**Six-axis collaborative robot arm, 16 kg**

**Who needs it and why**
- Packing and machine-tending plants that lift cartons and castings by hand.
- The arm works beside people and is moved between stations.

**Goals**
- Carry 16 kg at 1,100 mm radius, measured to the last axis.
- Take 250 N at the tool face when lifting quickly.
- Return to a taught point within ±0.1 mm.
- Joint speed: 120°/s at base and shoulder, 150°/s at the elbow, 180°/s at the wrist.
- Base and tool axes turn at least 300° each way, so loads can be set down turned.

**Limits**
- Mass: 40 kg at most, for two people to lift.
- Foot with its connector: within a 240 mm circle.
- Protection: IP65.
- No cable outside the arm that can snag.
- ISO 10218-1: no single fault may defeat the stop. The arm holds its pose without power.
- A faulty joint can be exchanged on site with hand tools.

**Must fit**
- Our stands: four M8 on a 170 mm circle, with two 8 mm dowels on the same circle, midway between bolts.
- Grippers: ISO 9409-1-50-4-M6 face and an eight-pin M8 socket giving 24 V at up to 3 A.
- Our separate control box: 48 V DC, 30 A peak, 435 W in typical work.

**Making it**
- 600 arms a year.
- We are a machine builder with a machine shop and bench assembly.
- No tool that pays only above a few thousand parts a year.
- No assembly step that needs a special machine.

The designer's answer:

## What 16 kg at 1,100 mm asks of each joint

The rated case is the arm stretched out level, with the load's centre on the last axis. I estimate 14.2 kg of arm beyond the shoulder axis, centred 0.74 m out.

- Holding, shoulder: 16 × 9.81 × 1.1 + 14.2 × 9.81 × 0.74 = 276 N m.
- Lifting: 250 N on 16 kg means 5.8 m/s² at the tool, or 5.3 rad/s². The shoulder then needs 275 (load) + 103 (arm weight) + 48 (arm inertia, 9 kg m²) ≈ 426 N m.

The links are 560, 423 and 117 mm, together 1,100 mm. The forearm is the shorter one for the elbow's sake. With 540 mm beyond it, the elbow peaks at about 183 N m. Equal links would make that about 207 N m, above the 204 N m of the gear chosen below.

## Layout

| Choice | Taken | Alternative | Why it loses |
|---|---|---|---|
| Wrist | three self-contained joints, offset from each other | three axes through one point, motors behind the elbow | three Ø60 motors side by side need a Ø129 circle; the forearm is Ø86 |
| Joint sizes | three: two large, one medium, three small | one size throughout | six large joints at about 7.6 kg are 46 kg |
| Reduction | strain-wave gear | planetary gear | 3 arcmin of play is 1 mm at 1.1 m, and gravity doesn't take it up on the base axis |
| Arms | 3 mm tube with bonded fittings | one long casting | at a 4 mm cast wall the Ø116 section has 32% more metal |
| Couplings | spigot in collar, radial screws | screwed brim | screw heads outside the Ø152 barrel add at least 8.5 mm a side |

## Six joints from three sizes

Each joint stacks output flange, gear with crossed-roller bearing, motor, brake, two encoders and drive board round a hollow cable tube. The ratio is 101, but 121 in the large joints: at 101 their gear peaks at 433 N m, and a tool tilted outward asks J2 for 435. Their motors are wound for the 2,420 rpm that 120°/s then takes.

| Axis | Hold / peak needed, N m | Gear lasting / peak, N m | Motor needed / rated, N m | Brake at the joint, N m |
|---|---|---|---|---|
| J2 (J1 is the same unit) | 276 / 426 | 281 / 459 | 2.3 / 3.9 | 460 |
| J3 | 116 / 183 | 140 / 204 | 1.15 / 2.0 | 202 |
| J4, the worst of J4 to J6 | 28 / under 70 | 39 / 70 | 0.28 / 0.55 | 61 |

J1 carries no weight about its axis. At 5.3 rad/s² it needs about 150 N m.

J4's figure is for the load's centre at the tool face, 162 mm from the axis. A size 20 gear would give more, but it is Ø90. With 3.5 mm walls the wrist would grow from Ø87 to Ø97, at the far end of the arm. I keep size 17.

The brakes are spring-applied and hold without power. A 20-bit encoder on each output resolves 0.007 mm at 1.1 m.

## Housings that open on a slant

Each housing is a T. The barrel wall over the gear is 5, 4 or 3.5 mm by size. The port's room is wider than its throat (Ø139 behind Ø124 on the large joint), so a steel core can't be drawn out. That rules out pressure die casting and calls for a sand core.

The back is cut at 20°, high on the port's side. On the low side the lead sockets and the encoder rings' set screws can be reached over the rim.

## Ten couplings, all alike

Joints, arms, foot and tool flange meet at ten couplings, each with sixteen countersunk radial screws: M5, M4 or M3. At the shoulder, 426 N m of bending puts 2 × 426 / (16 × 0.066) = 0.8 kN on the worst M5. A pin and slot allow one position only. Slide rings with blue seam rings on them, or blue bands, cover the screws.

The upper arm tube is Ø116 × 3, bored to a 1.8 mm wall at its ends. Even the shoulder's full 426 N m gives only 23 MPa there. The 20 mm bonded lap sees about 2 MPa on average; its fatigue strength, warm and aged, is to be tested. Pins in a common keyway keep the two ends aligned.

The foot is Ø190. Taken about the bolt circle's centre, tipping loads the worst M8 with 2 × 426 / (4 × 0.085) = 2.5 kN.

## Pieces, materials and processes

| Pieces | Material | Process, and what it asks |
|---|---|---|
| Housings, elbow bend | A356 | gravity die casting on a sand core; seats and collars milled |
| Foot, flares, sleeves | 6061-T6 | turned from thick tube; the flares are hollowed at the knee to save weight |
| Arm tubes | 6061-T6 | extruded; the ends bored, a keyway broached between them |
| Output flanges | 7075-T6 | turned, drilled; the output seal runs on the bare aluminium, which is too soft for a lip: the track needs hard anodising, which isn't in the model yet, and wear there is to be tested |
| Motor carriers, end shields, cable tubes, tool collar and flange | 6061-T6 | turned, then drilled or milled |
| Motor shafts | 42CrMo4 | turned, journals ground |
| Encoder brackets, foot cover | 5052-H32 | laser-cut flat |
| Caps | PC-ABS | injection-moulded in single-cavity aluminium tools, parted on the slanted rim, 1.5° draft |
| Slide rings | acetal | turned from tube and slit, so they open over the collar |
| Seam rings, bands, light ring | silicone | compression-moulded |
| Cap gaskets, harness supports | foam | die-cut |
| Drive boards, tool board | FR4 | six-layer boards, parts placed and reflowed |

Bought parts are gears, frameless motors, brakes, encoders, bearings, seals, connectors and fasteners. The gear maker bores the wave generators to order for the cable tube's seal.

## Wires that twist inside the joints

The wires run side by side through each cable tube, tied at the board and clamped at the output end. They twist only between those grips. One full turn over 134 mm takes 3 to 4 mm more of the outermost wire, which is left as slack. All six joints are wired for 360° each way, without hard stops.

Motor supply is 2.5 mm² to the elbow, then 1 mm² behind an 8 A fuse. The shoulder lifting at full torque and 120°/s draws 426 × 2.1 / 0.75 / 48 ≈ 25 A at an assumed 75% efficiency. The controller must therefore share the 30 A among the joints.

Two stop channels run separately. One supplies the brakes and gate drivers; the other holds shut the switch through which that supply passes. Either one alone stops the arm.

## Assembly and service

1. Build the motor in its carrier, insert it from the output side, and screw gear and carrier to the housing's inner ring.
2. Add the rear bearing, end shield, brake, output flange, encoders and board. Thread and clamp the harness (J1's comes later, with the foot's connector, and is clamped through the open foot), then run the joint in at the bench.
3. Bond the arm tubes to their fittings. Slip the blue rings and bands on, since they are whole. Couple from the foot outward, drawing the harnesses through the neighbours' ports with a cord. J6's is plugged into the tool board before the last coupling closes.
4. Plug in, close the caps, fit the slide rings, pull the blue rings and bands into place, calibrate and test.

To exchange a joint, open the caps, cut the harness's board ties, unplug it, pull back the rings and undo the radial screws with hex keys. For J1 the arm must first come off its stand, because that harness is clamped from under the foot.

## Check against the brief

| Target | Verdict |
|---|---|
| 16 kg at 1,100 mm | not shown yet: with the load's centre at 1,100 mm, J2 is at 276 of 281 N m, and 0.7 kg more arm than I estimate would use that up; the arm must then be lightened |
| 250 N at the tool face | open until the arm is weighed: J2 needs 426 of its 459 N m at 1,100 mm, and a tool tilted outward reaches 1,145 mm and asks 286 (load) + 103 (arm weight) + 46 (arm inertia) = 435, and J3 about 194 of its 204; the arm beyond J2 is to be weighed, since its 14.2 kg is my estimate; the bearings' tilting ratings are to be confirmed |
| ±0.1 mm | to be tested |
| Speeds | geared for 120°/s base and shoulder, 150°/s elbow, 180°/s wrist; back-EMF then takes about 43 of the 48 V in the large and medium motors, so their torque at speed must be confirmed from the maker's curves |
| Base and tool axes 300° each way | range met: 360°; the wires' life, at a full turn in 134 mm (base) and 94 mm (tool), is to be tested |
| 40 kg | met: 33 kg |
| Foot in a 240 mm circle | met: the connector reaches 106 mm from the centre |
| Stand, tool face, M8 socket | met: four Ø9 holes and two Ø8 dowel holes on Ø170; four M6 on Ø50 with a Ø31.5 recess; eight pins |
| 24 V, 3 A | rated for just 3 A by two pairs of 1.5 A pins; the electronic fuse passes 3.7 A, so it must trip lower or the pins be proved at that |
| 48 V, 30 A peak | wired for it; the controller's current sharing is to be tested |
| 435 W typical | to be tested |
| IP65 | to be tested: lip seals, O-rings, and gaskets squeezed from 2 to 1.3 mm |
| No cable outside | met |
| ISO 10218-1 stop | two channels; to be tested. Each joint has one brake, and if that fails to close, a stop leaves the joint free: a fault analysis must settle what else catches it |
| Holds without power | met: brakes give at least 1.6 times the holding load |
| Joint exchange on site | met with hand tools; time to be tested |
| 600 a year, simple tools | not costed: four housing kinds serve six joints and assembly is at the bench. The caps and slide rings, at only 600 to 1,800 parts a year of each size, are too few for steel injection moulds, so the slide rings are turned from acetal tube and slit, and the caps moulded in single-cavity aluminium tools; a quote must show that these and the castings' gravity dies pay at 600 a year |

Weak spots, still open:

- J2 has 2% in hand at full stretch. Long holds there need a temperature test, and the full load's centre must stay within about 1,130 mm of J2's axis.
- The full 16 kg may sit only about 85 mm beyond the tool face before J4 passes its lasting rating. The buyer must say whether gripper and carton keep within that.
- The folded wrist lies in the upper arm's plane. The elbow therefore can't use its full 360°, and only the controller prevents contact.
- The gap between the folded arm tubes is 42 mm, and between the Ø118 ends beside the elbow 25 mm: just the 25 mm that spares a finger, but less than the 100 mm that spares a hand. The controller must slow the arm there, and before release it must have a safety-rated force limit, set to stop the arm through both stop channels before it crushes a hand, here or between wrist and upper arm. Each joint has only one controller to sense force, so it is still to be shown that no single fault defeats this limit. The squeeze is to be measured against the hand's limits in ISO/TS 15066, and may cost lifting force near the fold.
- No air hose runs inside, so a pneumatic gripper needs one outside, which can snag; whether that will do is to be asked.
- The wrist's wave generator keeps only 2.65 mm of cam round its seal; the gear maker must confirm its stiffness.
- The couplings take 160 screws, which is slow work.

design.py (build123d, millimetres) builds the pieces and their assembly, and ends with product, the parts list, where each made piece names the folder of its shop programs. Its other words: bodies: what moves as one, the first standing still; joins: how the copies of a body hold; joints: a tree, each at 0 in the pose drawn; couples: gears, screws, belts and cables; cables: drawn only; order: each copy with the way it comes from, and how far; show: about six seconds of the product at work; stands: false if it is held, hung or bolted down; mounted: what a wall, door or bench holds; yearly: how many are made in a year; spec: the ratings, loads, sizes and flows of such a product; drives: what moves each axis; tools: tool points with their payload. Part 1 of 3:

FILE: design.py
"""Six-axis collaborative arm: 16 kg payload, 1100 mm radius, 33 kg."""

from collections import defaultdict, namedtuple
from dataclasses import dataclass
from functools import cache
from math import acos, atan2, ceil, cos, degrees, hypot, pi, radians, sin, sqrt, tan

from build123d import *


Screws = namedtuple("Screws", "d length count circle first", defaults=(0, 0))  # circle: radius; first: angle
Bearing = namedtuple("Bearing", "name bore d width")
Plug = namedtuple("Plug", "name width height depth out pins latch", defaults=((), 0))  # depth: of the socket; out: what the plug adds to it; pins: the thick ones, along its width
Pin = namedtuple("Pin", "d length")  # ISO 2338
Snap = namedtuple("Snap", "thick wide groove deep")  # an SW or SB snap ring's section, and its groove's width and depth

# Distances between the axes
BASE_HEIGHT = 192
UPPER_ARM = 560
FOREARM = 423
ELBOW_OFFSET = 143
WRIST_1_OFFSET = 135
WRIST_2_OFFSET = 117
TOOL_OFFSET = 112

# Common to all joints
SEAM_SLOPE = 20  # the housing's back, high on the port's side
CAP_LEAN = 6
CAP_DRAFT = 1.5
BEAD_OUT, BEAD_HIGH = 1.2, 3
PORT_TAPER = 1.5  # the port narrows by this toward the barrel's axis
SEAM_GAP = 0.5  # between a housing and the ring that turns against it
GASKET, GASKET_SQUEEZED = 2, 1.3  # closed-cell EPDM foam
LEAD_IN = 0.5
CAST_FILLET = 1.5
SPIGOT_PLAY = 0.03  # a side; the radial screws close it as they are tightened
CLOSE_PLAY = 0.005  # a side, of the fits that centre the wave generator in its gear and the encoders' rings on their shafts
SPIGOT_FOOT = 4.5  # how far a spigot reaches past the collar's shoulder
COLLAR_LEDGE = 4  # what the spigot stops on
TIP_STEP, TIP_PLAY, RAMP_TOP, RAMP_ANGLE = 1, 0.05, 2, 30  # a spigot's tip is thinner, so that its O-ring passes the screws' holes untouched and is squeezed on a ramp behind them
RAMP = TIP_STEP / tan(radians(RAMP_ANGLE))
KEY_SUNK, KEY_PLAY = 0.5, 0.02  # a coupling's key pin under its collar's faces, and in its slot
SUNK = 0.25  # countersunk heads under a collar's round face
SCREW_SHIFT = 0.75  # of those screws, from the slide ring's middle toward the nose
CORD, GROOVE_WIDE, GROOVE_DEEP = 1.5, 2, 1.25  # all O-rings
O_RING_STRETCH = 0.02  # on a spigot
SLIDE_BASE = 1.4  # the slide ring under its seam ring
STRETCH = 0.4
SPLINE_PILOT, CARRIER_PILOT = 2, 1.5  # the gear centres the output flange and the motor
CARRIER_ROOM = 0.2  # between the motor carrier and the housing
CAM_WALL = 2.5  # the least that a seal's seat leaves of the wave generator's cam
HUB_GAP = 1  # between the brake's turning hub and the end shield
DISC_FLOAT = 1  # each way on the shaft's flats, so that the brake's springs clamp both faces of its disc and the released disc runs free
SLEEVE_WALL = 0.3  # the cable tube's wear sleeve
JOURNAL_PRESS = 0.01  # k5 on the motor shaft
SHIELD_PRESS = 0.05  # r6 on the end shield's pilot, which the ties draw home
SLIP = 0.03  # play of what is bonded or floats on a round seat
SEAL_PRESS = 0.2  # a lip seal's rubber skin over its seat
PLUG_GRIP = 0.01
SPRING_ROOM, SPRING_FREE = 0.8, 1.4  # the wave spring behind the rear bearing
BRACKET, SPACER, BOARD = 4, 2, 1.6
PAD = 2.5  # free; it leads the bridge's heat through bracket and stays to the housing
HEAD_HIGH, HEAD_WIDE, HEAD_PITCH, AIR_GAP = 3, 13, 8, 0.5  # the encoders' read heads
ENCODER_HIGH, ENCODER_BASE, ENCODER_TRACK, ENCODER_HUB = 6, 3.5, 5, 3
GUARD_LIP, GUARD_DEEP, GUARD_WALL = 1.5, 4, 0.7
TUBE_COLLAR = 2
SADDLE, SADDLE_LIP, SADDLE_GROOVE, CLAMP_SQUEEZE = 5, 1, 0.5, 0.5  # the cable tube ends in a half shell, on which a tie squeezes the wires' rubber clamp
SUPPORT, SUPPORT_PRESS, SUPPORT_SLOT = 10, 1, 5  # the foam discs that hold the harness in the middle of the arms
LEAD_HOLE, LEAD_SLOT, BUSH_FLANGE = 7, 5.5, 0.7  # the motor's plug passes the slot edgewise
BUS_D = 2.8  # the sleeve with the bus pair, the control rail and the safe rail
STOP_D, WIRE_GAP = 1.6, 0.2  # the second stop channel's two-core lead
DROP_IN, NOTCH_PAST = 2.3, 1.4  # the wires to the port go down that far inside the barrel's wall, and begin their bend that far before the board's notch
PILLAR_FLATS, PILLAR_THREAD = 5, 3
RECESS_D, RECESS_DEEP, RECESS_FLARE = 6.6, 4, 8  # the notch round a cap screw's head, which opens through the cap's edge
WASHER_D, WASHER = 6, 0.5  # seals that head
TIE_WIDE, TIE, TIE_HOLE, TIE_WEB, TIE_TO_PLUG = 2.5, 1, 3, 1.2, 2.25  # a tie holds the wires on the board behind each harness plug
CLEARANCE = {2: 2.4, 2.5: 2.9, 3: 3.4, 4: 4.5, 5: 5.5, 6: 6.6, 8: 9}
PITCH = {2: 0.4, 2.5: 0.45, 3: 0.5, 4: 0.7, 5: 0.8, 6: 1, 8: 1.25}
HEAD_D = {2: 3.8, 2.5: 4.5, 3: 5.5, 4: 7, 5: 8.5}  # ISO 4762
KEY = {2: 1.5, 2.5: 2, 3: 2.5, 4: 3, 5: 4}
SINK = 2.24  # ISO 10642: head over thread
CAP_SCREW = Screws(3, 6, 1)
BOARD_SCREW = Screws(2.5, 8, 1)
HEAD_SCREW = Screws(2, 6, 2)
MOTOR_RING_SCREW, OUTPUT_RING_SCREW, RING_SCREW_ANGLE = Screws(2, 6, 1), Screws(2, 3, 1), 180  # set screws, reached over the housing's low side

HARNESS_PLUG = Plug("latching hybrid (2+4) connector, two poles of 30 A peak and four of 3 A", 16, 5.5, 9, 5, (-5.6, -0.6), latch=2)  # passes the shoulder's wire guard with its latch
SLIM_PLUG = Plug("latching 2 x 3 connector, 2.5 mm pitch, 8 A, 11 A peak", 8.5, 6.5, 10.4, 5, latch=2)  # passes the elbow's and the wrists' wire guards with its latch
LATCH_WIDE = 3.2
STOP_PLUG = Plug("JST GH latching two-pole connector, 1 A", 5.75, 4.2, 4.2, 2)  # of the second stop channel
MOTOR_PLUG = Plug("MR30 three-pole connector, 30 A peak", 11, 5, 6, 3, (-3.5, 0, 3.5))
BRAKE_PLUG = Plug("JST PH two-pole connector, 2 A", 6, 4.5, 5, 2)
SIGNAL_PLUG = Plug("JST GH six-pole connector, 1 A", 11, 4.2, 4.2, 2)
SENSOR_PLUG = Plug("JST ZH two-pole connector, 1 A", 4.5, 3.5, 4.5, 2)
TOOL_PLUG = Plug("Pico-EZmate four-pole connector, 2 A", 6.6, 4.5, 1.8, 0.8)  # passes the tool connector's thread edgewise
POWER_HOLE, MOTOR_HOLE, PIN_INSET = 2.2, 1.9, 3  # inset: from the back of a socket that lies flat


@dataclass(eq=False)
class Harness:
    """Wires side by side: the motor rail, the white sleeve, the return and, on the return's far side, the second stop channel."""

    name: str
    plug: Plug
    wires: tuple  # their diameters

    def __post_init__(self):
        self.half = (sum(self.wires) + WIRE_GAP * (len(self.wires) - 1)) / 2
        self.lanes = [sum(self.wires[:k]) + k * WIRE_GAP + d / 2 - self.half for k, d in enumerate(self.wires)]
        self.high = max(self.wires)
        self.level = self.high / 2 + WIRE_GAP  # above a board
        self.bend_r = 3 * self.high + 0.5
        self.plug_edge = self.lanes[2] + (self.wires[2] + WIRE_GAP) / 2  # the stop lead passes beside the plug, to a socket of its own
        self.stop_x = self.plug_edge + 0.6 + STOP_PLUG.width / 2
        self.back = -TIE_TO_PLUG - self.plug.out - self.plug.depth  # of both sockets, from the tie


THICK = Harness("Harness", HARNESS_PLUG, (3.2, BUS_D, 3.2, STOP_D))  # from the base to the elbow's board
THIN = Harness("Slim harness", SLIM_PLUG, (2.2, BUS_D, 2.2, STOP_D))  # from there to the last joint's board
TOOL_HARNESS = Harness("Tool harness", SLIM_PLUG, THIN.wires[:3])


@dataclass(eq=False)
class JointSize:
    """One size of joint. Z runs along its axis from the output to the cap, X along its port; the origin is where the two cross."""

    name: str
    # outside
    radius: float
    mouth: float  # the housing's output end
    port: float  # the port's shoulder
    blend: float
    seam: float  # where the slanted back crosses the axis
    cap_top: float
    cap_crown: float
    cap_edge: float
    cap_wall: float
    posts: tuple  # angles of the cap screws
    post_r: float
    slide_w: float
    seam_w: float
    band_w: float
    # coupling
    nose: float
    spigot_r: float
    spigot_bore_r: float
    coupling: Screws
    key: Pin
    seal_d: float
    seal_w: float
    web: float
    # strain-wave gear
    gear: int
    ratio: int  # as the gear is sold; with its flexspline fixed, the motor makes one turn more than that for each turn of the output
    gear_d: float
    gear_len: float
    spline_d: float
    spline_len: float
    flex_d: float
    race_r: float
    brim: float
    wave_w: float
    cam_d: float  # the bore of the wave generator's flexible bearing
    spline_gland_r: float  # the O-ring between gear and output flange
    tube_seal_d: float  # the lip seal between wave generator and cable tube
    gear_screws: Screws
    output_screws: Screws
    wave_screws: Screws
    gear_grams: int
    # motor
    carrier_d: float
    carrier_flange: float
    gland_r: float  # the O-ring between gear and carrier
    ledge: float  # the ring cast in the housing
    stator_d: float
    stator_bore: float
    stack: float
    winding: float
    bearing: Bearing
    snap: Snap  # the rings that take the wave generator's thrust at the front bearing
    preload: float  # 2% of the bearing's dynamic load rating
    shaft_seal_w: float
    shield: float
    shield_pilot: float
    ties: Screws
    motor_nm: float
    motor_amps: tuple  # rms: lasting, peak
    motor_grams: int
    lead_d: float  # the bundle of the motor's three cores
    core_d: float
    # brake, encoders and board
    brake_d: float
    brake_h: float
    brake_nm: float  # about the gear's peak torque, so that a stop doesn't overload the teeth
    brake_screws: Screws
    brake_grams: int
    encoder_r: float
    tube_bearing: Bearing
    tube_bore: float
    tube_press: float
    tube_harness: Harness
    port_harness: Harness
    stays: Screws
    stay_flats: float
    bracket_r: float
    pad: tuple  # width, length, and the radius of its middle
    head_angle: float
    exit_angle: float  # where the motor's leads pass the end shield
    lead_angle: float  # of the motor's socket; all sockets lie where the housing's rim is low
    sensor_angle: float
    brake_angle: float
    inlet_angle: float
    board_r: float
    board_hole_r: float
    # at the output
    rated: float  # the gear's limit for average torque; standing still, the motor holds at least 1.4 times that
    peak: float
    speed: float

    def __post_init__(self):
        self.bore_r = self.gear_d / 2
        self.collar_r = self.seal_d / 2 - SEAM_GAP
        self.collar_len = self.slide_w + self.nose
        self.tip_r = self.spigot_r - TIP_STEP
        self.key_angle = 180 / self.coupling.count
        self.z_shoulder = self.mouth - SEAM_GAP - self.slide_w  # of the collar that holds the output
        self.z_seal = self.mouth + self.nose
        self.z_spline = self.z_seal + self.seal_w + 1 - SPLINE_PILOT
        self.z_web = self.z_spline - self.web
        self.z_collar = self.z_web - TUBE_COLLAR
        self.z_saddle = self.z_collar - SADDLE
        self.z_race = self.z_spline + self.spline_len
        self.z_gear = self.z_spline + self.gear_len
        self.z_wave = self.z_spline + 1.5
        self.z_tube_seal = self.z_wave + self.shaft_seal_w
        self.z_wave_web = self.z_tube_seal + self.wave_screws.d + 1
        self.z_shaft = self.z_wave_web + self.wave_screws.d + 1
        self.z_ledge = self.z_gear + self.carrier_flange
        self.z_ledge_top = self.z_ledge + self.ledge
        self.z_snap = self.z_ledge - ceil(self.snap.groove + 3 * self.snap.deep)
        self.z_front_bearing = self.z_snap - self.bearing.width
        self.z_shaft_seal = self.z_front_bearing - self.snap.groove - 0.7 - self.shaft_seal_w
        self.z_stack = self.z_ledge + 1 + self.winding
        self.z_winding = self.z_stack + self.stack + self.winding
        self.z_rear_bearing = self.z_winding + 1.5
        self.z_shield = self.z_rear_bearing + self.shield_pilot
        self.z_brake = self.z_shield + self.shield
        self.z_hub = self.z_brake + HUB_GAP
        self.z_flats = self.z_hub - DISC_FLOAT
        self.z_encoder = self.z_brake + self.brake_h + AIR_GAP
        self.z_shaft_end = self.z_encoder + ENCODER_BASE
        self.z_bracket = self.z_encoder + ENCODER_HIGH + AIR_GAP + HEAD_HIGH
        self.z_tube_end = self.z_bracket + BRACKET + 0.5
        self.z_board = self.z_bracket + BRACKET + SPACER
        self.boss_r = self.gland_r - 3.5  # the bore of the flexspline's boss
        self.journal_r = self.bearing.bore / 2
        self.seat_r = self.bearing.d / 2 + CLOSE_PLAY
        self.stator_seat_r = self.stator_d / 2 + SLIP
        self.ground_r = self.journal_r + JOURNAL_PRESS / 2
        self.rotor_seat_r = self.journal_r + 1.5
        self.brake_seat_r = self.journal_r - 0.5
        self.flat_r = self.journal_r - 1.5
        self.encoder_seat_r = self.journal_r - 2
        self.tube_r = self.tube_bearing.bore / 2
        self.tube_seat_r = self.tube_r + 1
        self.track_r = self.tube_seat_r + SLEEVE_WALL
        self.shaft_bore_r = self.tube_r + 1
        self.shaft_room_r = self.encoder_seat_r - 1.5  # behind its threads the shaft is bored out, for less weight and inertia
        self.z_shaft_room = self.z_shaft + self.wave_screws.length + 2
        self.ledge_r = self.carrier_d / 2 + 0.3
        self.lead_r = (self.brake_d + LEAD_HOLE) / 2 + BUSH_FLANGE
        self.plug_r = self.bracket_r + MOTOR_PLUG.height / 2 + 0.2
        self.head_r = self.encoder_r + 3.5
        self.notch_w = self.port_harness.plug.width + 3  # the port's plug comes up through the notches of end shield and board
        self.drop_r = self.bore_r - DROP_IN
        self.notch_r = self.drop_r - self.port_harness.bend_r + NOTCH_PAST
        self.tube_tie_r = self.tube_r + 4
        self.port_tie_r = self.notch_r - TIE_WEB - TIE_HOLE / 2
        self.saddle_r = self.tube_seat_r - SADDLE_GROOVE
        self.head_room = 2 * ceil(HEAD_D[self.output_screws.d] / 2 + 0.25)
        assert self.cam_d - self.tube_seal_d >= 2 * CAM_WALL

    def boss_foot(self, angle):
        """The underside of the cap's boss at a post: a whole number of millimetres above the end shield."""
        x = self.post_r * cos(radians(angle))
        surface = self.cap_top + x * tan(radians(CAP_LEAN)) - self.cap_crown * (self.post_r / self.radius) ** 2
        return self.z_brake + round(surface - RECESS_DEEP - self.cap_wall - self.z_brake)


SHOULDER = JointSize(
    "Shoulder", radius=76, mouth=-78.5, port=91, blend=14, seam=49, cap_top=86, cap_crown=3, cap_edge=13, cap_wall=2.5,
    posts=(30, 90, 150, 210, 270, 330), post_r=66, slide_w=12, seam_w=7.5, band_w=23,
    nose=4, spigot_r=66, spigot_bore_r=53.5, coupling=Screws(5, 14, 16), key=Pin(5, 12), seal_d=146, seal_w=5, web=8,
    gear=32, ratio=120, gear_d=142, gear_len=44, spline_d=110, spline_len=14, flex_d=81, race_r=58, brim=4, wave_w=13, cam_d=59, spline_gland_r=43.75, tube_seal_d=47,
    gear_screws=Screws(5, 45, 12, 66), output_screws=Screws(5, 30, 16, 50, 11.25), wave_screws=Screws(3, 10, 6, 16.75), gear_grams=2100,
    carrier_d=122, carrier_flange=6, gland_r=59.75, ledge=12, stator_d=115, stator_bore=70, stack=25, winding=6.5,
    bearing=Bearing("6808", 40, 52, 7), snap=Snap(1.5, 2.3, 1.6, 0.75), preload=100, shaft_seal_w=5, shield=7, shield_pilot=3.5, ties=Screws(4, 45, 4, 66, 45),
    motor_nm=3.9, motor_amps=(19, 25), motor_grams=1200, lead_d=5, core_d=2.3,
    brake_d=84, brake_h=18, brake_nm=3.8, brake_screws=Screws(4, 20, 4, 37.5), brake_grams=520,
    encoder_r=28, tube_bearing=Bearing("6705", 25, 32, 4), tube_bore=20, tube_press=0.07, tube_harness=THICK, port_harness=THICK,
    stays=Screws(4, 10, 4, 52, 45), stay_flats=8, bracket_r=58, pad=(36, 16, 45),
    head_angle=120, exit_angle=195, lead_angle=180, sensor_angle=196, brake_angle=104, inlet_angle=90, board_r=68, board_hole_r=54, rated=281, peak=459, speed=120)
ELBOW = JointSize(
    "Elbow", radius=59, mouth=-63.5, port=71, blend=11, seam=40, cap_top=74, cap_crown=2.5, cap_edge=10, cap_wall=2.5,
    posts=(45, 135, 225, 315), post_r=50.5, slide_w=10, seam_w=4.5, band_w=18,
    nose=3.5, spigot_r=50, spigot_bore_r=39, coupling=Screws(4, 12, 16), key=Pin(4, 10), seal_d=112, seal_w=5, web=6,
    gear=25, ratio=100, gear_d=110, gear_len=37, spline_d=85, spline_len=12, flex_d=63, race_r=45, brim=3.5, wave_w=11, cam_d=45.2, spline_gland_r=33.75, tube_seal_d=35,
    gear_screws=Screws(4, 40, 12, 51), output_screws=Screws(4, 25, 16, 38.5, 11.25), wave_screws=Screws(3, 10, 6, 14.25), gear_grams=1070,
    carrier_d=92, carrier_flange=5, gland_r=45.75, ledge=11, stator_d=85, stator_bore=54, stack=21, winding=5,
    bearing=Bearing("6807", 35, 47, 7), snap=Snap(1.5, 2.3, 1.6, 0.6), preload=90, shaft_seal_w=5, shield=6, shield_pilot=3.5, ties=Screws(3, 40, 4, 50.5, 75),
    motor_nm=2, motor_amps=(10, 15), motor_grams=600, lead_d=4.2, core_d=1.9,
    brake_d=66, brake_h=14, brake_nm=2, brake_screws=Screws(3, 20, 4, 29.5), brake_grams=250,
    encoder_r=25, tube_bearing=Bearing("6704", 20, 27, 4), tube_bore=16, tube_press=0.07, tube_harness=THIN, port_harness=THICK,
    stays=Screws(3, 10, 4, 39.5, 67.5), stay_flats=6, bracket_r=44, pad=(36, 14, 32),
    head_angle=90, exit_angle=200, lead_angle=180, sensor_angle=202, brake_angle=113, inlet_angle=90, board_r=52, board_hole_r=40, rated=140, peak=204, speed=150)
WRIST = JointSize(
    "Wrist", radius=43.5, mouth=-57, port=51.5, blend=7, seam=32, cap_top=60, cap_crown=2, cap_edge=8, cap_wall=2,
    posts=(60, 180, 300), post_r=36, slide_w=8, seam_w=4, band_w=16,
    nose=3, spigot_r=36, spigot_bore_r=27, coupling=Screws(3, 10, 16), key=Pin(3, 8), seal_d=82, seal_w=4, web=5,
    gear=17, ratio=100, gear_d=80, gear_len=32.5, spline_d=60, spline_len=10, flex_d=43, race_r=32, brim=3, wave_w=9.5, cam_d=30.3, spline_gland_r=23.25, tube_seal_d=25,
    gear_screws=Screws(3, 35, 12, 37), output_screws=Screws(3, 20, 16, 27, 11.25), wave_screws=Screws(2, 8, 6, 10.4), gear_grams=520,
    carrier_d=66, carrier_flange=4, gland_r=32.75, ledge=9, stator_d=60, stator_bore=37, stack=15, winding=4,
    bearing=Bearing("6705", 25, 32, 4), snap=Snap(1.2, 1.5, 1.3, 0.5), preload=20, shaft_seal_w=4, shield=5, shield_pilot=2.5, ties=Screws(3, 30, 4, 36, 45),
    motor_nm=0.55, motor_amps=(4, 7), motor_grams=220, lead_d=3.2, core_d=1.4,
    brake_d=48, brake_h=11, brake_nm=0.6, brake_screws=Screws(2.5, 12, 4, 21), brake_grams=105,
    encoder_r=20, tube_bearing=Bearing("6702", 15, 21, 4), tube_bore=12.5, tube_press=0.06, tube_harness=THIN, port_harness=THIN,
    stays=Screws(3, 10, 3, 27.5, 90), stay_flats=5, bracket_r=31.5, pad=(20, 10, 23),
    head_angle=120, exit_angle=252, lead_angle=270, sensor_angle=203, brake_angle=155, inlet_angle=110, board_r=38, board_hole_r=27, rated=39, peak=70, speed=180)

SHOULDER_OFFSET = SHOULDER.port - SHOULDER.z_shoulder
LONG_PORT = WRIST_1_OFFSET + WRIST.z_shoulder  # of the middle wrist housing
assert WRIST.port - WRIST.z_shoulder == WRIST_2_OFFSET

# Foot
FOOT_R = 95
FOOT_TOP = BASE_HEIGHT + SHOULDER.z_shoulder
FOOT_FLARE = (30, 73, 80)  # the slope's start and end, and the radius that blends it
FOOT_BORE_R = 69
BOLTS = Screws(8, 0, 4, 85, 45)
POCKET_FLOOR, POCKET_R, POCKET_ANGLE = 23, 8, 40
POCKET_EDGE, POCKET_EDGE_ARC, POCKET_EDGE_OUT = 0.5, 17, 7.4  # the chamfer on a pocket floor's outer edge, the arc it spans, and the radius on which it runs out before the walls
DOWEL_D, DOWEL_DEEP, DOWEL_ANGLES = 8, 10, (90, 270)
COVER_R, COVER, COVER_RECESS, COVER_GLAND_R = 79, 2.5, 3, 71.25
COVER_SCREWS = Screws(3, 8, 6, 75, 30)
INLET_Z, INLET_SEAT, INLET_SEAT_D, INLET_THREAD, INLET_PITCH = 19, 91, 28, 20, 1.5  # the base connector

# Tubes, their end fittings and the elbow bend
Arm = namedtuple("Arm", "name r wall wide narrow flare round length clock")  # wide, narrow: the couplings at its ends; clock: the angle of the sleeve's pin
BEND_REACH = 77  # from the elbow's axis to the bend's outer shoulder
BEND_DEPTH = ELBOW_OFFSET + ELBOW.z_shoulder
BEND_R, BEND_WALL = 68, 4
LAP, LAP_BORED, GLUE_LINE = 20, 1.2, 0.05  # of a fitting in its tube; the epoxy runs unbroken all round, and is the seal
NOSE, NOSE_PLAY, FITTING_WALL = 8, 0.3, 2  # the fitting's nose reaches past the lap, into the tube's own bore
HOLLOW_WIDE, HOLLOW_DEEP = 11, 8  # a groove in the flare's bore takes weight out of its thick knee
SLEEVE_RIM = 2  # the bright ring between band and tube, on which the tube stops
NOSE_PIN, NOSE_PIN_OUT = Pin(3, 6), 1.2  # both fittings' pins lie in one keyway, which sets the axes at the tube's ends parallel; it is shallower than the seats, so it ends short of both laps
UPPER = Arm("Upper arm", 58, 3, SHOULDER, ELBOW, 34, 20, UPPER_ARM - SHOULDER.port - ELBOW.port, 0)
FORE = Arm("Forearm", 43, 3, ELBOW, WRIST, 30, 16, FOREARM - BEND_REACH - WRIST.port, 180)

# Tool flange, in the coordinates of the last joint; its face is ISO 9409-1-50-4-M6
LIGHT_TOP, LIGHT_BOTTOM = -77, -85
LIGHT_FREE = 9.4  # the light ring is also the seal between collar and flange
TOOL_FACE, TOOL_SPIGOT_R, TOOL_SPIGOT_H, TOOL_EDGE = -TOOL_OFFSET, 31.5, 6, 2
TOOL_RECESS_R, TOOL_RECESS_DEEP = 15.75, 6
TOOL_THREADS, TOOL_THREAD_DEEP = Screws(6, 0, 4, 25, 45), 9
TOOL_PIN_D, TOOL_PIN_DEEP, TOOL_HOLE_EDGE = 6, 7, 0.5
TOOL_SOCKET_Z, TOOL_SOCKET_SEAT, TOOL_SOCKET_SEAT_D, TOOL_SOCKET_THREAD, TOOL_SOCKET_PITCH = -97, 42.5, 12, 8, 1
TOOL_PILOT_R, TOOL_PILOT_H, TOOL_ROOM_R, TOOL_WELL_R = 40.4, 1.5, 28, 20
TOOL_SHELF, TOOL_WELL, TOOL_COLLAR_BORE_R = -88, -103, 27
TOOL_SCREWS = Screws(3, 8, 16, 31.5, 11.25)  # their counterbores keep clear of the O-ring's seat in the collar
TOOL_BOARD_R, TOOL_BOARD_SCREWS, TOOL_BOARD_THREAD = 27, Screws(2.5, 8, 4, 23, 22.5), 5.5
TOOL_PAD = (5, 18, 23.5)  # width, length, and the radius of its middle; one between each two spacers leads the tool board's heat into the flange's shelf
TOOL_PAD_ANGLES = [TOOL_BOARD_SCREWS.first + (k + 0.5) * 360 / TOOL_BOARD_SCREWS.count for k in range(TOOL_BOARD_SCREWS.count)]
TOOL_DOWEL, TOOL_DOWEL_ANGLE, TOOL_DOWEL_DEEP = Pin(3, 8), 22.5, 4  # clocks the flange on its collar
COIL_END, TOOL_PLUG_X = 12, -1  # the harness coils above the tool board, and ends under a tie that far off the axis
TOOL_LEAD_HOLE, TOOL_LEAD_X, TOOL_LEAD_Y, TOOL_LEAD_PITCH = 8, -10, 2.5, 9  # the connector's leads come up through the board
WINDOW_D, WINDOWS = 5, 8  # for the light of the tool board's lamps


# ---------------------------------------------------------------- profiles and patterns

Round = namedtuple("Round", "radius")
UP = (Align.CENTER, Align.CENTER, Align.MIN)
DRILL_POINT = tan(radians(90 - 118 / 2))


def polar(r, angle, *z):
    return (r * cos(radians(angle)), r * sin(radians(angle)), *z)


def angles(screws):
    return [screws.first + k * 360 / screws.count for k in range(screws.count)]


def outline(corners):
    """The edges (start, end, radius) of a closed profile. A corner is (r, z), (r, z, chamfer) or (r, z, Round(radius)); a radius is 0 on a line and positive on an arc that turns left."""
    stops = []
    for before, (r, z, *edge), after in zip(corners[-1:] + corners[:-1], corners, corners[1:] + corners[:1]):
        if not edge:
            stops.append(((r, z), 0))
            continue
        come, go = atan2(z - before[1], r - before[0]), atan2(after[1] - z, after[0] - r)
        turn = (go - come + pi) % (2 * pi) - pi
        radius = edge[0].radius if isinstance(edge[0], Round) else 0
        back = radius * tan(abs(turn) / 2) if radius else edge[0]
        stops.append(((r - back * cos(come), z - back * sin(come)), radius if turn > 0 else -radius))
        stops.append(((r + back * cos(go), z + back * sin(go)), 0))
    return [(a, b, radius) for (a, radius), (b, _) in zip(stops, stops[1:] + stops[:1]) if hypot(b[0] - a[0], b[1] - a[1]) > 1e-6]


def section(corners):
    """The profile as a sketch on the XZ plane, to be revolved about Z."""
    with BuildSketch(Plane.XZ, mode=Mode.PRIVATE) as sketch:
        with BuildLine():
            for start, end, radius in outline(corners):
                RadiusArc(start, end, -radius) if radius else Line(start, end)
        make_face()
    return sketch.sketch


def ring(inner, outer, z0, z1, edge=0):
    return [(r, z, edge) if edge and r else (r, z) for r, z in ((inner, z0), (outer, z0), (outer, z1), (inner, z1))]


def circle_of(screws, z, flip=False):
    """Places on a bolt circle, with Z up, or down if flipped."""
    return [Pos(*polar(screws.circle, a, z)) * Rot(180 * flip, 0, 0) for a in angles(screws)]


def radial(r, z, angle):
    """A place on a round face, with Z pointing out of it."""
    return Location(Plane(polar(r, angle, z), x_dir=(0, 0, 1), z_dir=polar(1, angle, 0)))


def coupling_spots(s, r, shoulder=0):
    """Where a coupling's screws cross the radius r."""
    return [radial(r, shoulder + s.slide_w / 2 + SCREW_SHIFT, a) for a in angles(s.coupling)]


def key_spot(s, r, shoulder=0):
    """Where a coupling's key pin crosses the radius r. With its slot it lets the coupling close in one position only, and is the mark from which a joint's zero is taught."""
    return radial(r, shoulder + s.collar_len - KEY_SUNK - s.key.d / 2, s.key_angle)


def key_depth(s):
    """Of its seat, which is 0.5 deeper than the pin goes."""
    return s.key.length - (s.collar_r - KEY_SUNK - s.spigot_r) + 0.5


def drilled(d, depth):
    """Profile of a hole from z = 0 down."""
    return ring(0, d / 2, -depth, 0)


def tapped(d, depth):
    """Profile of a blind thread, with the drilled hole three pitches deeper."""
    core, floor = (d - PITCH[d]) / 2, -depth - 3 * PITCH[d]
    return [(0, floor), (core, floor), (core, -depth), (d / 2, -depth), (d / 2, 0), (0, 0)]


def reamed(d, depth):
    """Profile of a blind reamed hole, with the drilled hole 1 deeper."""
    return [(0, -depth - 1), (d / 2 - 0.1, -depth - 1), (d / 2 - 0.1, -depth), (d / 2, -depth), (d / 2, 0), (0, 0)]


def countersunk(d, depth, sunk=0):
    """Profile of the hole for an ISO 10642 screw whose head lies that far under z = 0."""
    top, hole = SINK * d / 2 + sunk, CLEARANCE[d] / 2
    return [(0, -depth), (hole, -depth), (hole, hole - top), (top + 0.2, 0.2), (0, 0.2)]


def cutters(profile, spots):
    """A hole's profile revolved at each of the places."""
    with BuildPart(mode=Mode.PRIVATE) as hole:
        revolve(section(profile), Axis.Z)
    return [spot * hole.part for spot in spots]


def collar_bore(s, shoulder=0):
    """A collar's bore, from its nose over the ramp to the ledge that the spigot stops on."""
    return [(s.spigot_r, shoulder + s.collar_len, LEAD_IN), (s.spigot_r, shoulder + RAMP_TOP), (s.tip_r, shoulder + RAMP_TOP - RAMP), (s.tip_r, shoulder - SPIGOT_FOOT)]


def collar_corners(s, shoulder=0):
    """A coupling's collar, from its shoulder's edge over the nose to the ledge."""
    return [(s.radius, shoulder, 0.3), (s.collar_r, shoulder), (s.collar_r, shoulder + s.collar_len, LEAD_IN), *collar_bore(s, shoulder)]


def collar_room(s):
    return [(0, -SPIGOT_FOOT), (0, s.collar_len), (s.spigot_r + LEAD_IN, s.collar_len), (s.spigot_r, s.collar_len - LEAD_IN), *collar_bore(s)[1:]]


def key_slot_depth(s):
    return s.key.d + 2 * KEY_SUNK


def collar_holes(s, at=Location()):
    """The screws' holes and the key's slot."""
    with BuildPart(mode=Mode.PRIVATE) as slot:
        with BuildSketch(Plane.XY.offset(s.collar_len).rotated((0, 0, s.key_angle))):
            with Locations((s.spigot_r - 1, 0)):
                Rectangle(s.collar_r - s.spigot_r + 2, s.key.d + KEY_PLAY, align=(Align.MIN, Align.CENTER))
        extrude(amount=-key_slot_depth(s))
    return [at * slot.part, *cutters(countersunk(s.coupling.d, s.collar_r - s.spigot_r + 1, SUNK), [at * spot for spot in coupling_spots(s, s.collar_r)])]


def spigot_corners(s, shoulder=0):
    """A coupling's spigot, from its bore over the end face and the O-ring's groove to the top of its ramp."""
    tip, end, ramp = s.tip_r - TIP_PLAY, shoulder - SPIGOT_FOOT, shoulder + RAMP_TOP + 0.3
    groove, root = end + 2, s.tip_r - GROOVE_DEEP
    return [(s.spigot_bore_r, end, LEAD_IN), (tip, end, 0.8), (tip, groove), (root, groove), (root, groove + GROOVE_WIDE), (tip, groove + GROOVE_WIDE),
            (tip, ramp - RAMP), (s.spigot_r - SPIGOT_PLAY, ramp)]


def spigot_thread(s):
    """How deep a coupling's threads go. They lie outside the O-ring, so they are blind."""
    return s.coupling.length - (s.collar_r - SUNK - s.spigot_r) + 1.5 * PITCH[s.coupling.d]


def spigot_holes(s, shoulder=0):
    """The screws' threads and the key's seat."""
    d, depth = s.coupling.d, spigot_thread(s)
    core, floor = (d - PITCH[d]) / 2, -depth - 1.5 * PITCH[d]
    threads = [(0, floor - DRILL_POINT * core), (core, floor), (core, -depth), (d / 2, -depth), (d / 2, 0), (0, 0)]
    r, deep = s.key.d / 2, key_depth(s)
    seat = [(0, -deep - DRILL_POINT * (r - 0.05)), (r - 0.05, -deep), (r, -deep), (r, 0), (0, 0)]
    return cutters(threads, coupling_spots(s, s.spigot_r, shoulder)) + cutters(seat, [key_spot(s, s.spigot_r, shoulder)])


def frame(origin, z, x):
    return Location(Plane(origin, x_dir=x, z_dir=z))


def port_place(port):
    """The collar of a housing's port, in the housing's coordinates."""
    return Location(Plane((port, 0, 0), x_dir=(0, 0, 1), z_dir=(1, 0, 0)))


def seam_plane(s, offset=0):
    return Plane((0, 0, s.seam), x_dir=(cos(radians(SEAM_SLOPE)), 0, sin(radians(SEAM_SLOPE))),
                 z_dir=(-sin(radians(SEAM_SLOPE)), 0, cos(radians(SEAM_SLOPE)))).offset(offset)


# ---------------------------------------------------------------- housings, caps and rings

@cache
def housing_skin(s, port):
    """Barrel and port with their blend, longer than the housing at both ends of the barrel."""
    with BuildPart() as skin:
        with Locations((0, 0, s.mouth - 20)):
            Cylinder(s.radius, s.radius + 45 - s.mouth, align=UP, rotation=(0, 0, 180))
        with Locations(port_place(0)):
            Cone(s.radius - PORT_TAPER, s.radius, port, align=UP)
        fillet([e for e in skin.edges() if e.geom_type == GeomType.BSPLINE], s.blend)
    return skin.part


@cache
def port_room(s, port, throat_r):
    """The cored room in the port. Up to the ledge, the barrel's wall runs on through it."""
    floor, wide = port - SPIGOT_FOOT, s.bore_r - PORT_TAPER
    with BuildPart() as room:
        revolve(section([(0, 0), (wide, 0), (wide, floor - 0.4 * s.radius, Round(20)), (throat_r, floor - 2), (throat_r, port + s.collar_len + 25), (0, port + s.collar_len + 25)]), Axis.Z)
    with BuildPart() as cored:
        add(port_place(0) * room.part)
        with Locations((0, 0, s.mouth - 5)):
            Cylinder(s.radius - 0.5, s.z_ledge_top - s.mouth + 5, align=UP, rotation=(0, 0, 180), mode=Mode.SUBTRACT)
    return cored.part


def barrel_corners(s):
    """The barrel's inside: seal seat, gear bore, ledge and the cored room behind it."""
    top = s.radius + 30
    return [(0, s.mouth - 1), (s.seal_d / 2 + LEAD_IN + 1, s.mouth - 1), (s.seal_d / 2, s.mouth + LEAD_IN), (s.seal_d / 2, s.z_seal + s.seal_w),
            (s.bore_r, s.z_seal + s.seal_w), (s.bore_r, s.z_ledge), (s.ledge_r, s.z_ledge), (s.ledge_r, s.z_ledge_top), (s.bore_r, s.z_ledge_top, Round(CAST_FILLET)), (s.bore_r, top), (0, top)]


@cache
def make_housing(s, port):
    throat = s.spigot_r - COLLAR_LEDGE
    with BuildPart() as collar:
        revolve(section([(throat, 0), *collar_corners(s)[1:3], (throat, s.collar_len)]), Axis.Z)
    with BuildPart() as housing:
        add(housing_skin(s, port))
        split(bisect_by=Plane.XY.offset(s.mouth), keep=Keep.TOP)
        split(bisect_by=seam_plane(s), keep=Keep.BOTTOM)
        add(cutters(barrel_corners(s), [Rot(0, 0, 180)]), mode=Mode.SUBTRACT)
        add(port_room(s, port, throat), mode=Mode.SUBTRACT)
        add(port_place(port) * collar.part)
        add(cutters(collar_room(s), [port_place(port)]), mode=Mode.SUBTRACT)
        add(collar_holes(s, port_place(port)), mode=Mode.SUBTRACT)
        for screws in (s.gear_screws, s.ties):
            add(cutters(drilled(screws.d, s.ledge), circle_of(screws, s.z_ledge_top)), mode=Mode.SUBTRACT)
    return housing.part


@cache
def cap_dome(s, inset=0):
    """The cap's outside, or with inset its inside, from well below the seam: a crowned cup, sheared so that its top leans."""
    low, top = s.seam - s.radius * (tan(radians(SEAM_SLOPE)) - tan(radians(CAP_LEAN))), s.cap_top - inset
    wide = lambda z: s.radius - inset - (z - low) * tan(radians(CAP_DRAFT))
    with BuildPart() as dome:
        with BuildSketch(Plane.XZ) as profile:
            with BuildLine():
                crown = TangentArc((0, top), (wide(top), top - s.cap_crown), tangent=(1, 0))
                Polyline(crown @ 1, (wide(low - 10), low - 10), (0, low - 10), crown @ 0)
            make_face()
            fillet(profile.vertices().sort_by_distance(crown @ 1)[0], s.cap_edge - inset)
        revolve(axis=Axis.Z)
    return dome.part.transform_geometry(Matrix([[-1, 0, 0, 0], [0, -1, 0, 0], [-tan(radians(CAP_LEAN)), 0, 1, 0], [0, 0, 0, 1]]))


def seam_oval(r):
    """What the seam's plane cuts from a cylinder of radius r."""
    with BuildSketch(mode=Mode.PRIVATE) as oval:
        Ellipse(r / cos(radians(SEAM_SLOPE)), r)
    return oval.sketch


@cache
def cap_outside(s):
    """The cap before it is hollowed: dome and bead."""
    rim = seam_plane(s, GASKET_SQUEEZED)
    with BuildPart() as bead:
        with Locations((0, 0, -20)):
            Cylinder(s.radius + BEAD_OUT, 140, align=UP, rotation=(0, 0, 180))
        split(bisect_by=rim, keep=Keep.TOP)
        split(bisect_by=rim.offset(BEAD_HIGH), keep=Keep.BOTTOM)
        fillet(bead.faces().filter_by(GeomType.PLANE).sort_by(Axis.Z)[-1].edges(), 0.8)
    with BuildPart() as outside:
        add(cap_dome(s))
        split(bisect_by=rim.offset(1), keep=Keep.TOP)
        add(bead.part)
    return outside.part


@cache
def cap_room(s):
    """The cap's hollow, with a boss tied to the wall at each screw."""
    boss_r = RECESS_D / 2 + 0.6 * s.cap_wall
    with BuildPart() as room:
        add(cap_dome(s, s.cap_wall))
        for a in s.posts:
            with BuildSketch(Plane.XY.offset(s.boss_foot(a)).rotated((0, 0, a))):
                with Locations((s.post_r + 8, 0)):
                    SlotCenterToCenter(16, 2 * boss_r)
            extrude(amount=20, taper=-2, mode=Mode.SUBTRACT)
    return room.part


def cap_recesses(s):
    """At each screw a hole, and a notch that widens out through the rounded edge."""
    r, reach, flare = RECESS_D / 2, s.radius - s.post_r + 3, radians(RECESS_FLARE)
    side = (-r * sin(flare), r * cos(flare))
    mouth = (reach, side[1] + (reach - side[0]) * tan(flare))
    with BuildPart(mode=Mode.PRIVATE) as recess:
        with BuildSketch(Plane.XY.offset(s.cap_wall)):
            with BuildLine():
                ThreePointArc(side, (-r, 0), (side[0], -side[1]))
                Polyline((side[0], -side[1]), (mouth[0], -mouth[1]), mouth, side)
            make_face()
        extrude(amount=15, taper=-2)
        Cylinder(CLEARANCE[CAP_SCREW.d] / 2, s.cap_wall, align=UP)
    return [Rot(0, 0, a) * Pos(s.post_r, 0, s.boss_foot(a)) * recess.part for a in s.posts]


@cache
def make_cap(s):
    with BuildPart() as cap:
        add(cap_outside(s))
        add(cap_room(s), mode=Mode.SUBTRACT)
        add(cap_recesses(s), mode=Mode.SUBTRACT)
    return cap.part


def gasket_radii(s):
    return s.bore_r, s.radius + 0.6


@cache
def make_cap_gasket(s):
    inner, outer = gasket_radii(s)
    with BuildPart() as gasket:
        extrude(seam_oval(outer) - seam_oval(inner), GASKET)
    return gasket.part


def slide_ring_corners(s):
    """A stepped strip of even wall, turned from tube: its rim lies flush with the housings, its seat on the collar under the seam ring."""
    rim, seat = s.slide_w - s.seam_w, s.collar_r + SLIDE_BASE
    return [(s.radius - SLIDE_BASE, 0), (s.radius, 0), (s.radius, rim), (seat, rim, Round(0.4)), (seat, s.slide_w), (s.collar_r, s.slide_w),
            (s.collar_r, rim - SLIDE_BASE), (s.radius - SLIDE_BASE, rim - SLIDE_BASE, Round(0.4))]


SLIT = 1.2  # sawn; the slide ring opens here to go over its collar


@cache
def make_slide_ring(s):
    with BuildPart() as slide:
        revolve(section(slide_ring_corners(s)), Axis.Z)
        Box(s.radius + 1, SLIT, s.slide_w, align=(Align.MIN, Align.CENTER, Align.MIN), mode=Mode.SUBTRACT)
    return slide.part


def seam_ring_corners(s):
    inner, outer = s.collar_r + SLIDE_BASE - STRETCH, s.radius
    return [(inner, 0), (outer, 0, Round(0.5)), (outer, s.seam_w, Round(0.5)), (inner, s.seam_w)]


def band_corners(s):
    inner, outer = s.collar_r - STRETCH, s.radius
    return [(inner, 0), (outer, 0, Round(0.8)), (outer, s.band_w, Round(0.8)), (inner, s.band_w)]


@cache
def make_seam_ring(s):
    with BuildPart() as seam_ring:
        revolve(section(seam_ring_corners(s)), Axis.Z)
    return seam_ring.part


@cache
def make_band(s):
    with BuildPart() as band:
        revolve(section(band_corners(s)), Axis.Z)
    return band.part


# ---------------------------------------------------------------- foot

def foot_corners():
    s, (start, end, blend) = SHOULDER, FOOT_FLARE
    floor, throat = FOOT_TOP - SPIGOT_FOOT, s.spigot_r - COLLAR_LEDGE
    return [(FOOT_BORE_R, COVER_RECESS, LEAD_IN), (COVER_R + 0.3, COVER_RECESS), (COVER_R + 0.3, 0, 0.3), (FOOT_R, 0, 1), (FOOT_R, start, Round(blend)),
            (s.radius, end, Round(blend)), *collar_corners(s, FOOT_TOP), (throat, floor), (throat, floor - 5), (FOOT_BORE_R, floor - 17)]


def pocket_corners():
    """A bolt pocket seen from above: a vee that opens outward, its root rounded about the bolt."""
    apex, reach = BOLTS.circle - POCKET_R / sin(radians(POCKET_ANGLE)), 30
    side = reach * tan(radians(POCKET_ANGLE))
    return [(apex + reach, side), (apex, 0, Round(POCKET_R)), (apex + reach, -side)]


def pocket_edge_radius():
    """Where a pocket's floor leaves the blend at the foot of the slope."""
    start, end, blend = FOOT_FLARE
    rise = POCKET_FLOOR - start + blend * tan(atan2(FOOT_R - SHOULDER.radius, end - start) / 2)
    return FOOT_R - blend + sqrt(blend ** 2 - rise ** 2)


def pocket_edges():
    """The chamfers on the pockets' floors."""
    with BuildPart(mode=Mode.PRIVATE) as edge:
        with BuildSketch(Plane.XY.offset(POCKET_FLOOR).reverse()):
            with BuildLine(mode=Mode.PRIVATE):
                path = CenterArc((0, 0), pocket_edge_radius() + POCKET_EDGE_OUT, -POCKET_EDGE_ARC / 2, POCKET_EDGE_ARC)
            SlotArc(path, 2 * (POCKET_EDGE_OUT + POCKET_EDGE))
        extrude(amount=2 * POCKET_EDGE, taper=45)
    return [Rot(0, 0, a) * edge.part for a in angles(BOLTS)]


@cache
def make_foot():
    with BuildPart() as foot:
        revolve(section(foot_corners()), Axis.Z)
        with BuildSketch(Plane.XY.offset(POCKET_FLOOR)):
            with PolarLocations(0, BOLTS.count, BOLTS.first):
                add(Rot(-90, 0, 0) * section(pocket_corners()))
        extrude(amount=FOOT_TOP - POCKET_FLOOR, mode=Mode.SUBTRACT)
        add(pocket_edges(), mode=Mode.SUBTRACT)
        add(cutters(drilled(CLEARANCE[BOLTS.d], POCKET_FLOOR), circle_of(BOLTS, POCKET_FLOOR)), mode=Mode.SUBTRACT)
        add(cutters(reamed(DOWEL_D, DOWEL_DEEP), [Pos(*polar(BOLTS.circle, a, 0)) * Rot(180, 0, 0) for a in DOWEL_ANGLES]), mode=Mode.SUBTRACT)
        add(cutters(tapped(COVER_SCREWS.d, COVER_SCREWS.length - 1), circle_of(COVER_SCREWS, COVER_RECESS, flip=True)), mode=Mode.SUBTRACT)
        revolve(section(ring(COVER_GLAND_R - GROOVE_WIDE / 2, COVER_GLAND_R + GROOVE_WIDE / 2, COVER_RECESS, COVER_RECESS + GROOVE_DEEP)), Axis.Z, mode=Mode.SUBTRACT)
        inlet = radial(INLET_SEAT, INLET_Z, 180)
        add(cutters(ring(0, INLET_SEAT_D / 2, 0, 10), [inlet]) + cutters(drilled(INLET_THREAD, INLET_SEAT - FOOT_BORE_R + 2), [inlet]), mode=Mode.SUBTRACT)
        add(collar_holes(SHOULDER, Pos(0, 0, FOOT_TOP)), mode=Mode.SUBTRACT)
    return foot.part


@cache
def make_foot_cover():
    with BuildPart() as cover:
        Cylinder(COVER_R, COVER, align=UP)
        add(cutters(countersunk(COVER_SCREWS.d, COVER), circle_of(COVER_SCREWS, 0, flip=True)), mode=Mode.SUBTRACT)
    return cover.part


# ---------------------------------------------------------------- tubes, fittings and the elbow bend

def fitting_corners(s):
    """A tube fitting's spigot, and the step beside the collar that the band lies on."""
    step = s.collar_len + 0.3
    return [*spigot_corners(s), (s.spigot_r - SPIGOT_PLAY, step), (s.collar_r, step, 0.3)]


def tube_start(arm):
    return arm.wide.band_w + arm.flare


def tube_length(arm):
    return arm.length - tube_start(arm) - arm.narrow.band_w - SLEEVE_RIM


def lap_radius(arm):
    return arm.r - arm.wall + LAP_BORED - GLUE_LINE


def nose_radius(arm):
    return arm.r - arm.wall - NOSE_PLAY


def fitting_bore(arm):
    return nose_radius(arm) - FITTING_WALL


def lap_corners(arm, start):
    """From the shoulder on which the tube stops, over lap and nose, into the fitting's bore."""
    lap_r, nose_r, end = lap_radius(arm), nose_radius(arm), start + LAP + NOSE
    return [(arm.r, start), (lap_r, start), (lap_r, start + LAP, LEAD_IN), (nose_r, start + LAP), (nose_r, end, LEAD_IN), (fitting_bore(arm), end, LEAD_IN)]


def flare_corners(arm):
    s, start = arm.wide, tube_start(arm)
    knee = s.band_w + 5
    return [*fitting_corners(s), (s.collar_r, s.band_w), (s.radius, s.band_w, 0.3), (s.radius, knee, Round(5)), (arm.r, knee + 0.55 * arm.flare, Round(arm.round)),
            *lap_corners(arm, start), (fitting_bore(arm), start - 8), (s.spigot_bore_r, start - 14)]


def hollow_corners(arm):
    s = arm.wide
    return ring(s.spigot_bore_r - 1, s.spigot_bore_r + HOLLOW_DEEP, s.band_w, s.band_w + HOLLOW_WIDE)


def sleeve_corners(arm):
    s, start = arm.narrow, arm.narrow.band_w + SLEEVE_RIM
    return [*fitting_corners(s), (s.collar_r, s.band_w), (arm.r, s.band_w, 0.3), *lap_corners(arm, start), (fitting_bore(arm), start), (s.spigot_bore_r, s.collar_len)]


def nose_pin_spots(arm):
    """Where the pins leave the noses of flare and sleeve, each in its own coordinates."""
    return [radial(nose_radius(arm), start + LAP + NOSE / 2, angle) for start, angle in ((tube_start(arm), 0), (arm.narrow.band_w + SLEEVE_RIM, arm.clock))]


def keyway_radius(arm):
    return nose_radius(arm) + NOSE_PIN_OUT + 0.2


def tube_corners(arm):
    bore, length = arm.r - arm.wall, tube_length(arm)
    seat, deep = bore + LAP_BORED, LAP + 1
    return [(seat, 0, LEAD_IN), (arm.r, 0), (arm.r, length), (seat, length, LEAD_IN), (seat, length - deep), (bore, length - deep - 1), (bore, deep + 1), (seat, deep)]

@cache
def make_flare(arm):
    with BuildPart() as flare:
        revolve(section(flare_corners(arm)), Axis.Z)
        revolve(section(hollow_corners(arm)), Axis.Z, mode=Mode.SUBTRACT)
        add(spigot_holes(arm.wide), mode=Mode.SUBTRACT)
        add(cutters(drilled(NOSE_PIN.d, FITTING_WALL + 1), nose_pin_spots(arm)[:1]), mode=Mode.SUBTRACT)
    return flare.part


@cache
def make_sleeve(arm):
    with BuildPart() as sleeve:
        revolve(section(sleeve_corners(arm)), Axis.Z)
        add(spigot_holes(arm.narrow), mode=Mode.SUBTRACT)
        add(cutters(drilled(NOSE_PIN.d, FITTING_WALL + 1), nose_pin_spots(arm)[1:]), mode=Mode.SUBTRACT)
    return sleeve.part


@cache
def make_tube(arm):
    with BuildPart() as tube:
        revolve(section(tube_corners(arm)), Axis.Z)
        Box(keyway_radius(arm), NOSE_PIN.d + KEY_PLAY, tube_length(arm), align=(Align.MIN, Align.CENTER, Align.MIN), mode=Mode.SUBTRACT)
    return tube.part


def support_slot(s):
    """Between the centres of its two ends."""
    return round(2 * s.port_harness.half + 1 - SUPPORT_SLOT)


@cache
def make_harness_support(s):
    """Free; it is slipped on the harness and squeezed into a fitting's spigot."""
    with BuildPart() as support:
        with BuildSketch():
            Circle(s.spigot_bore_r + SUPPORT_PRESS)
            SlotCenterToCenter(support_slot(s), SUPPORT_SLOT, mode=Mode.SUBTRACT)
        extrude(amount=SUPPORT)
    return support.part


# The bend's two collars, which look along Z and X from where their axes cross
BEND_ENDS = (Pos(0, 0, BEND_DEPTH), port_place(BEND_REACH))


def bend_sweep(r):
    """A round bar along the bend's quarter circle."""
    with BuildPart(mode=Mode.PRIVATE) as bar:
        with BuildSketch(Plane.XY.offset(BEND_R)):
            Circle(r)
        revolve(axis=Axis((BEND_R, 0, BEND_R), (0, -1, 0)), revolution_arc=90)
    return bar.part


def bend_room(throat_r, beyond):
    """The cored room: it narrows to the throat at each end, and runs on that far past the shoulders."""
    wide = ELBOW.radius - BEND_WALL
    centre, step = Vector(BEND_R, 0, BEND_R), 15
    with BuildPart(mode=Mode.PRIVATE) as room:
        for angle in range(0, 91, step):
            way = Vector(-cos(radians(angle)), 0, -sin(radians(angle)))
            with BuildSketch(Plane(centre + way * BEND_R, x_dir=way, z_dir=way.cross(Vector(0, 1, 0)))):
                Circle(throat_r + (wide - throat_r) * min(1, sin(radians(2 * angle)) * 1.2))
        loft()
        add(cutters(ring(0, throat_r, BEND_R - BEND_DEPTH, beyond), BEND_ENDS[:1]) + cutters(ring(0, throat_r, BEND_R - BEND_REACH, beyond), BEND_ENDS[1:]))
    return room.part


@cache
def make_elbow_bend():
    s = ELBOW
    with BuildPart() as bend:
        add(bend_sweep(s.radius))
        for end, reach in zip(BEND_ENDS, (BEND_DEPTH, BEND_REACH)):
            add(cutters([(0, BEND_R - reach), (s.radius, BEND_R - reach), (s.radius, 0), *collar_corners(s)[1:3], (0, s.collar_len)], [end]))
        add(bend_room(s.spigot_r - COLLAR_LEDGE, 0), mode=Mode.SUBTRACT)
        for end in BEND_ENDS:
            add(cutters(collar_room(s), [end]), mode=Mode.SUBTRACT)
            add(collar_holes(s, end), mode=Mode.SUBTRACT)
    return bend.part


# ---------------------------------------------------------------- tool flange

TOOL_FLOOR = WRIST.z_shoulder - SPIGOT_FOOT
TOOL_SCREW_SEAT = TOOL_FLOOR - TOOL_SCREWS.d - 0.2
TOOL_TOP = LIGHT_TOP + TOOL_PILOT_H
WINDOW_Z = (LIGHT_TOP + LIGHT_BOTTOM) / 2


def tool_dowel(z):
    return polar(TOOL_SCREWS.circle, TOOL_DOWEL_ANGLE, z)


def tool_collar_corners():
    s = WRIST
    return [(TOOL_COLLAR_BORE_R, TOOL_TOP, LEAD_IN), (TOOL_PILOT_R, TOOL_TOP), (TOOL_PILOT_R, LIGHT_TOP), (s.radius, LIGHT_TOP, 0.4),
            *collar_corners(s, s.z_shoulder), (TOOL_COLLAR_BORE_R, TOOL_FLOOR, LEAD_IN)]


def tool_flange_corners():
    s, front = WRIST, TOOL_FACE + TOOL_SPIGOT_H
    return [(0, TOOL_FACE + TOOL_RECESS_DEEP), (TOOL_RECESS_R, TOOL_FACE + TOOL_RECESS_DEEP), (TOOL_RECESS_R, TOOL_FACE, LEAD_IN), (TOOL_SPIGOT_R - 0.01, TOOL_FACE, LEAD_IN),
            (TOOL_SPIGOT_R - 0.01, front), (s.radius, front, TOOL_EDGE), (s.radius, LIGHT_BOTTOM, 0.4), (TOOL_PILOT_R - SPIGOT_PLAY, LIGHT_BOTTOM), (TOOL_PILOT_R - SPIGOT_PLAY, TOOL_TOP, 0.3),
            (TOOL_ROOM_R, TOOL_TOP, LEAD_IN), (TOOL_ROOM_R, TOOL_SHELF), (TOOL_WELL_R, TOOL_SHELF, LEAD_IN), (TOOL_WELL_R, TOOL_WELL), (0, TOOL_WELL)]


def light_ring_corners():
    """Free; squeezed, it swells out flush with the flange."""
    outer = WRIST.radius - 0.2
    return [(TOOL_PILOT_R, 0), (outer, 0, Round(0.5)), (outer, LIGHT_FREE, Round(0.5)), (TOOL_PILOT_R, LIGHT_FREE)]


@cache
def make_tool_collar():
    with BuildPart() as collar:
        revolve(section(tool_collar_corners()), Axis.Z)
        add(cutters(drilled(HEAD_D[TOOL_SCREWS.d] + 0.5, TOOL_FLOOR - TOOL_SCREW_SEAT), circle_of(TOOL_SCREWS, TOOL_FLOOR)), mode=Mode.SUBTRACT)
        add(cutters(drilled(CLEARANCE[TOOL_SCREWS.d], TOOL_FLOOR - LIGHT_TOP), circle_of(TOOL_SCREWS, TOOL_FLOOR)), mode=Mode.SUBTRACT)
        add(cutters(drilled(TOOL_DOWEL.d + KEY_PLAY, TOOL_FLOOR - TOOL_TOP), [Pos(*tool_dowel(TOOL_FLOOR))]), mode=Mode.SUBTRACT)
        add(collar_holes(WRIST, Pos(0, 0, WRIST.z_shoulder)), mode=Mode.SUBTRACT)
    return collar.part


@cache
def make_light_ring():
    with BuildPart() as light:
        revolve(section(light_ring_corners()), Axis.Z)
    return light.part


@cache
def make_tool_flange():
    socket = radial(TOOL_SOCKET_SEAT, TOOL_SOCKET_Z, 180)
    with BuildPart() as flange:
        revolve(section(tool_flange_corners()), Axis.Z)
        add(cutters(tapped(TOOL_THREADS.d, TOOL_THREAD_DEEP), circle_of(TOOL_THREADS, TOOL_FACE, flip=True)), mode=Mode.SUBTRACT)
        add(cutters(reamed(TOOL_PIN_D, TOOL_PIN_DEEP), [Pos(-TOOL_THREADS.circle, 0, TOOL_FACE) * Rot(180, 0, 0)]), mode=Mode.SUBTRACT)
        chamfer([edge for face in flange.faces().sort_by(Axis.Z)[:1] for wire in face.inner_wires() for edge in wire.edges() if edge.radius < TOOL_RECESS_R], TOOL_HOLE_EDGE)
        add(cutters(reamed(TOOL_DOWEL.d, TOOL_DOWEL_DEEP), [Pos(*tool_dowel(TOOL_TOP))]), mode=Mode.SUBTRACT)
        add(cutters(tapped(TOOL_SCREWS.d, TOOL_SCREWS.length - 1), circle_of(TOOL_SCREWS, TOOL_TOP)), mode=Mode.SUBTRACT)
        add(cutters(tapped(TOOL_BOARD_SCREWS.d, TOOL_BOARD_THREAD), circle_of(TOOL_BOARD_SCREWS, TOOL_SHELF)), mode=Mode.SUBTRACT)
        add(cutters(drilled(WINDOW_D, TOOL_PILOT_R - TOOL_ROOM_R + 1), [radial(TOOL_PILOT_R, WINDOW_Z, k * 360 / WINDOWS) for k in range(WINDOWS)]), mode=Mode.SUBTRACT)
        add(cutters(ring(0, TOOL_SOCKET_SEAT_D / 2, 0, 2), [socket]) + cutters(drilled(TOOL_SOCKET_THREAD, TOOL_SOCKET_SEAT - TOOL_WELL_R + 1), [socket]), mode=Mode.SUBTRACT)
    return flange.part


# ---------------------------------------------------------------- the made parts inside a joint

def output_flange_corners(s):
    """It goes in through the output seal, so only its ramp and its track meet the lip."""
    top, r, pilot = s.z_spline + SPLINE_PILOT, s.spigot_r - SPIGOT_PLAY, s.spline_d / 2 + SPIGOT_PLAY
    return [*spigot_corners(s, s.z_shoulder), (r, top - RAMP), (r - TIP_STEP, top), (pilot, top, 0.3), (pilot, s.z_spline),
            (s.tube_seat_r, s.z_spline, 0.3), (s.tube_seat_r, s.z_web, LEAD_IN), (s.spigot_bore_r, s.z_web)]


@cache
def make_output_flange(s):
    with BuildPart() as flange:
        revolve(section(output_flange_corners(s)), Axis.Z)
        revolve(section(ring(s.spline_gland_r - GROOVE_WIDE / 2, s.spline_gland_r + GROOVE_WIDE / 2, s.z_spline - GROOVE_DEEP, s.z_spline)), Axis.Z, mode=Mode.SUBTRACT)
        add(cutters(drilled(CLEARANCE[s.output_screws.d], s.web), circle_of(s.output_screws, s.z_spline)), mode=Mode.SUBTRACT)
        add(cutters(ring(0, s.head_room / 2, s.z_shoulder - SPIGOT_FOOT, s.z_web), circle_of(s.output_screws, 0)), mode=Mode.SUBTRACT)
        add(spigot_holes(s, s.z_shoulder), mode=Mode.SUBTRACT)
    return flange.part


def cable_tube_corners(s):
    bore, seat, body, step = s.tube_bore / 2, s.tube_seat_r + s.tube_press / 2, s.tube_r + 0.5, s.z_shaft_end + AIR_GAP
    lip, low, high = s.tube_seat_r, s.z_saddle + SADDLE_LIP, s.z_collar - SADDLE_LIP
    return [(bore, s.z_saddle, 0.3), (lip, s.z_saddle, 0.3), (lip, low), (s.saddle_r, low), (s.saddle_r, high), (lip, high), (lip, s.z_collar),
            (seat + 2.5, s.z_collar, 0.3), (seat + 2.5, s.z_web), (seat, s.z_web), (seat, s.z_tube_seal - 0.5), (body, s.z_tube_seal + 0.5),
            (body, step), (s.tube_r - CLOSE_PLAY, step), (s.tube_r - CLOSE_PLAY, s.z_tube_end, 0.3), (bore, s.z_tube_end, 0.3)]
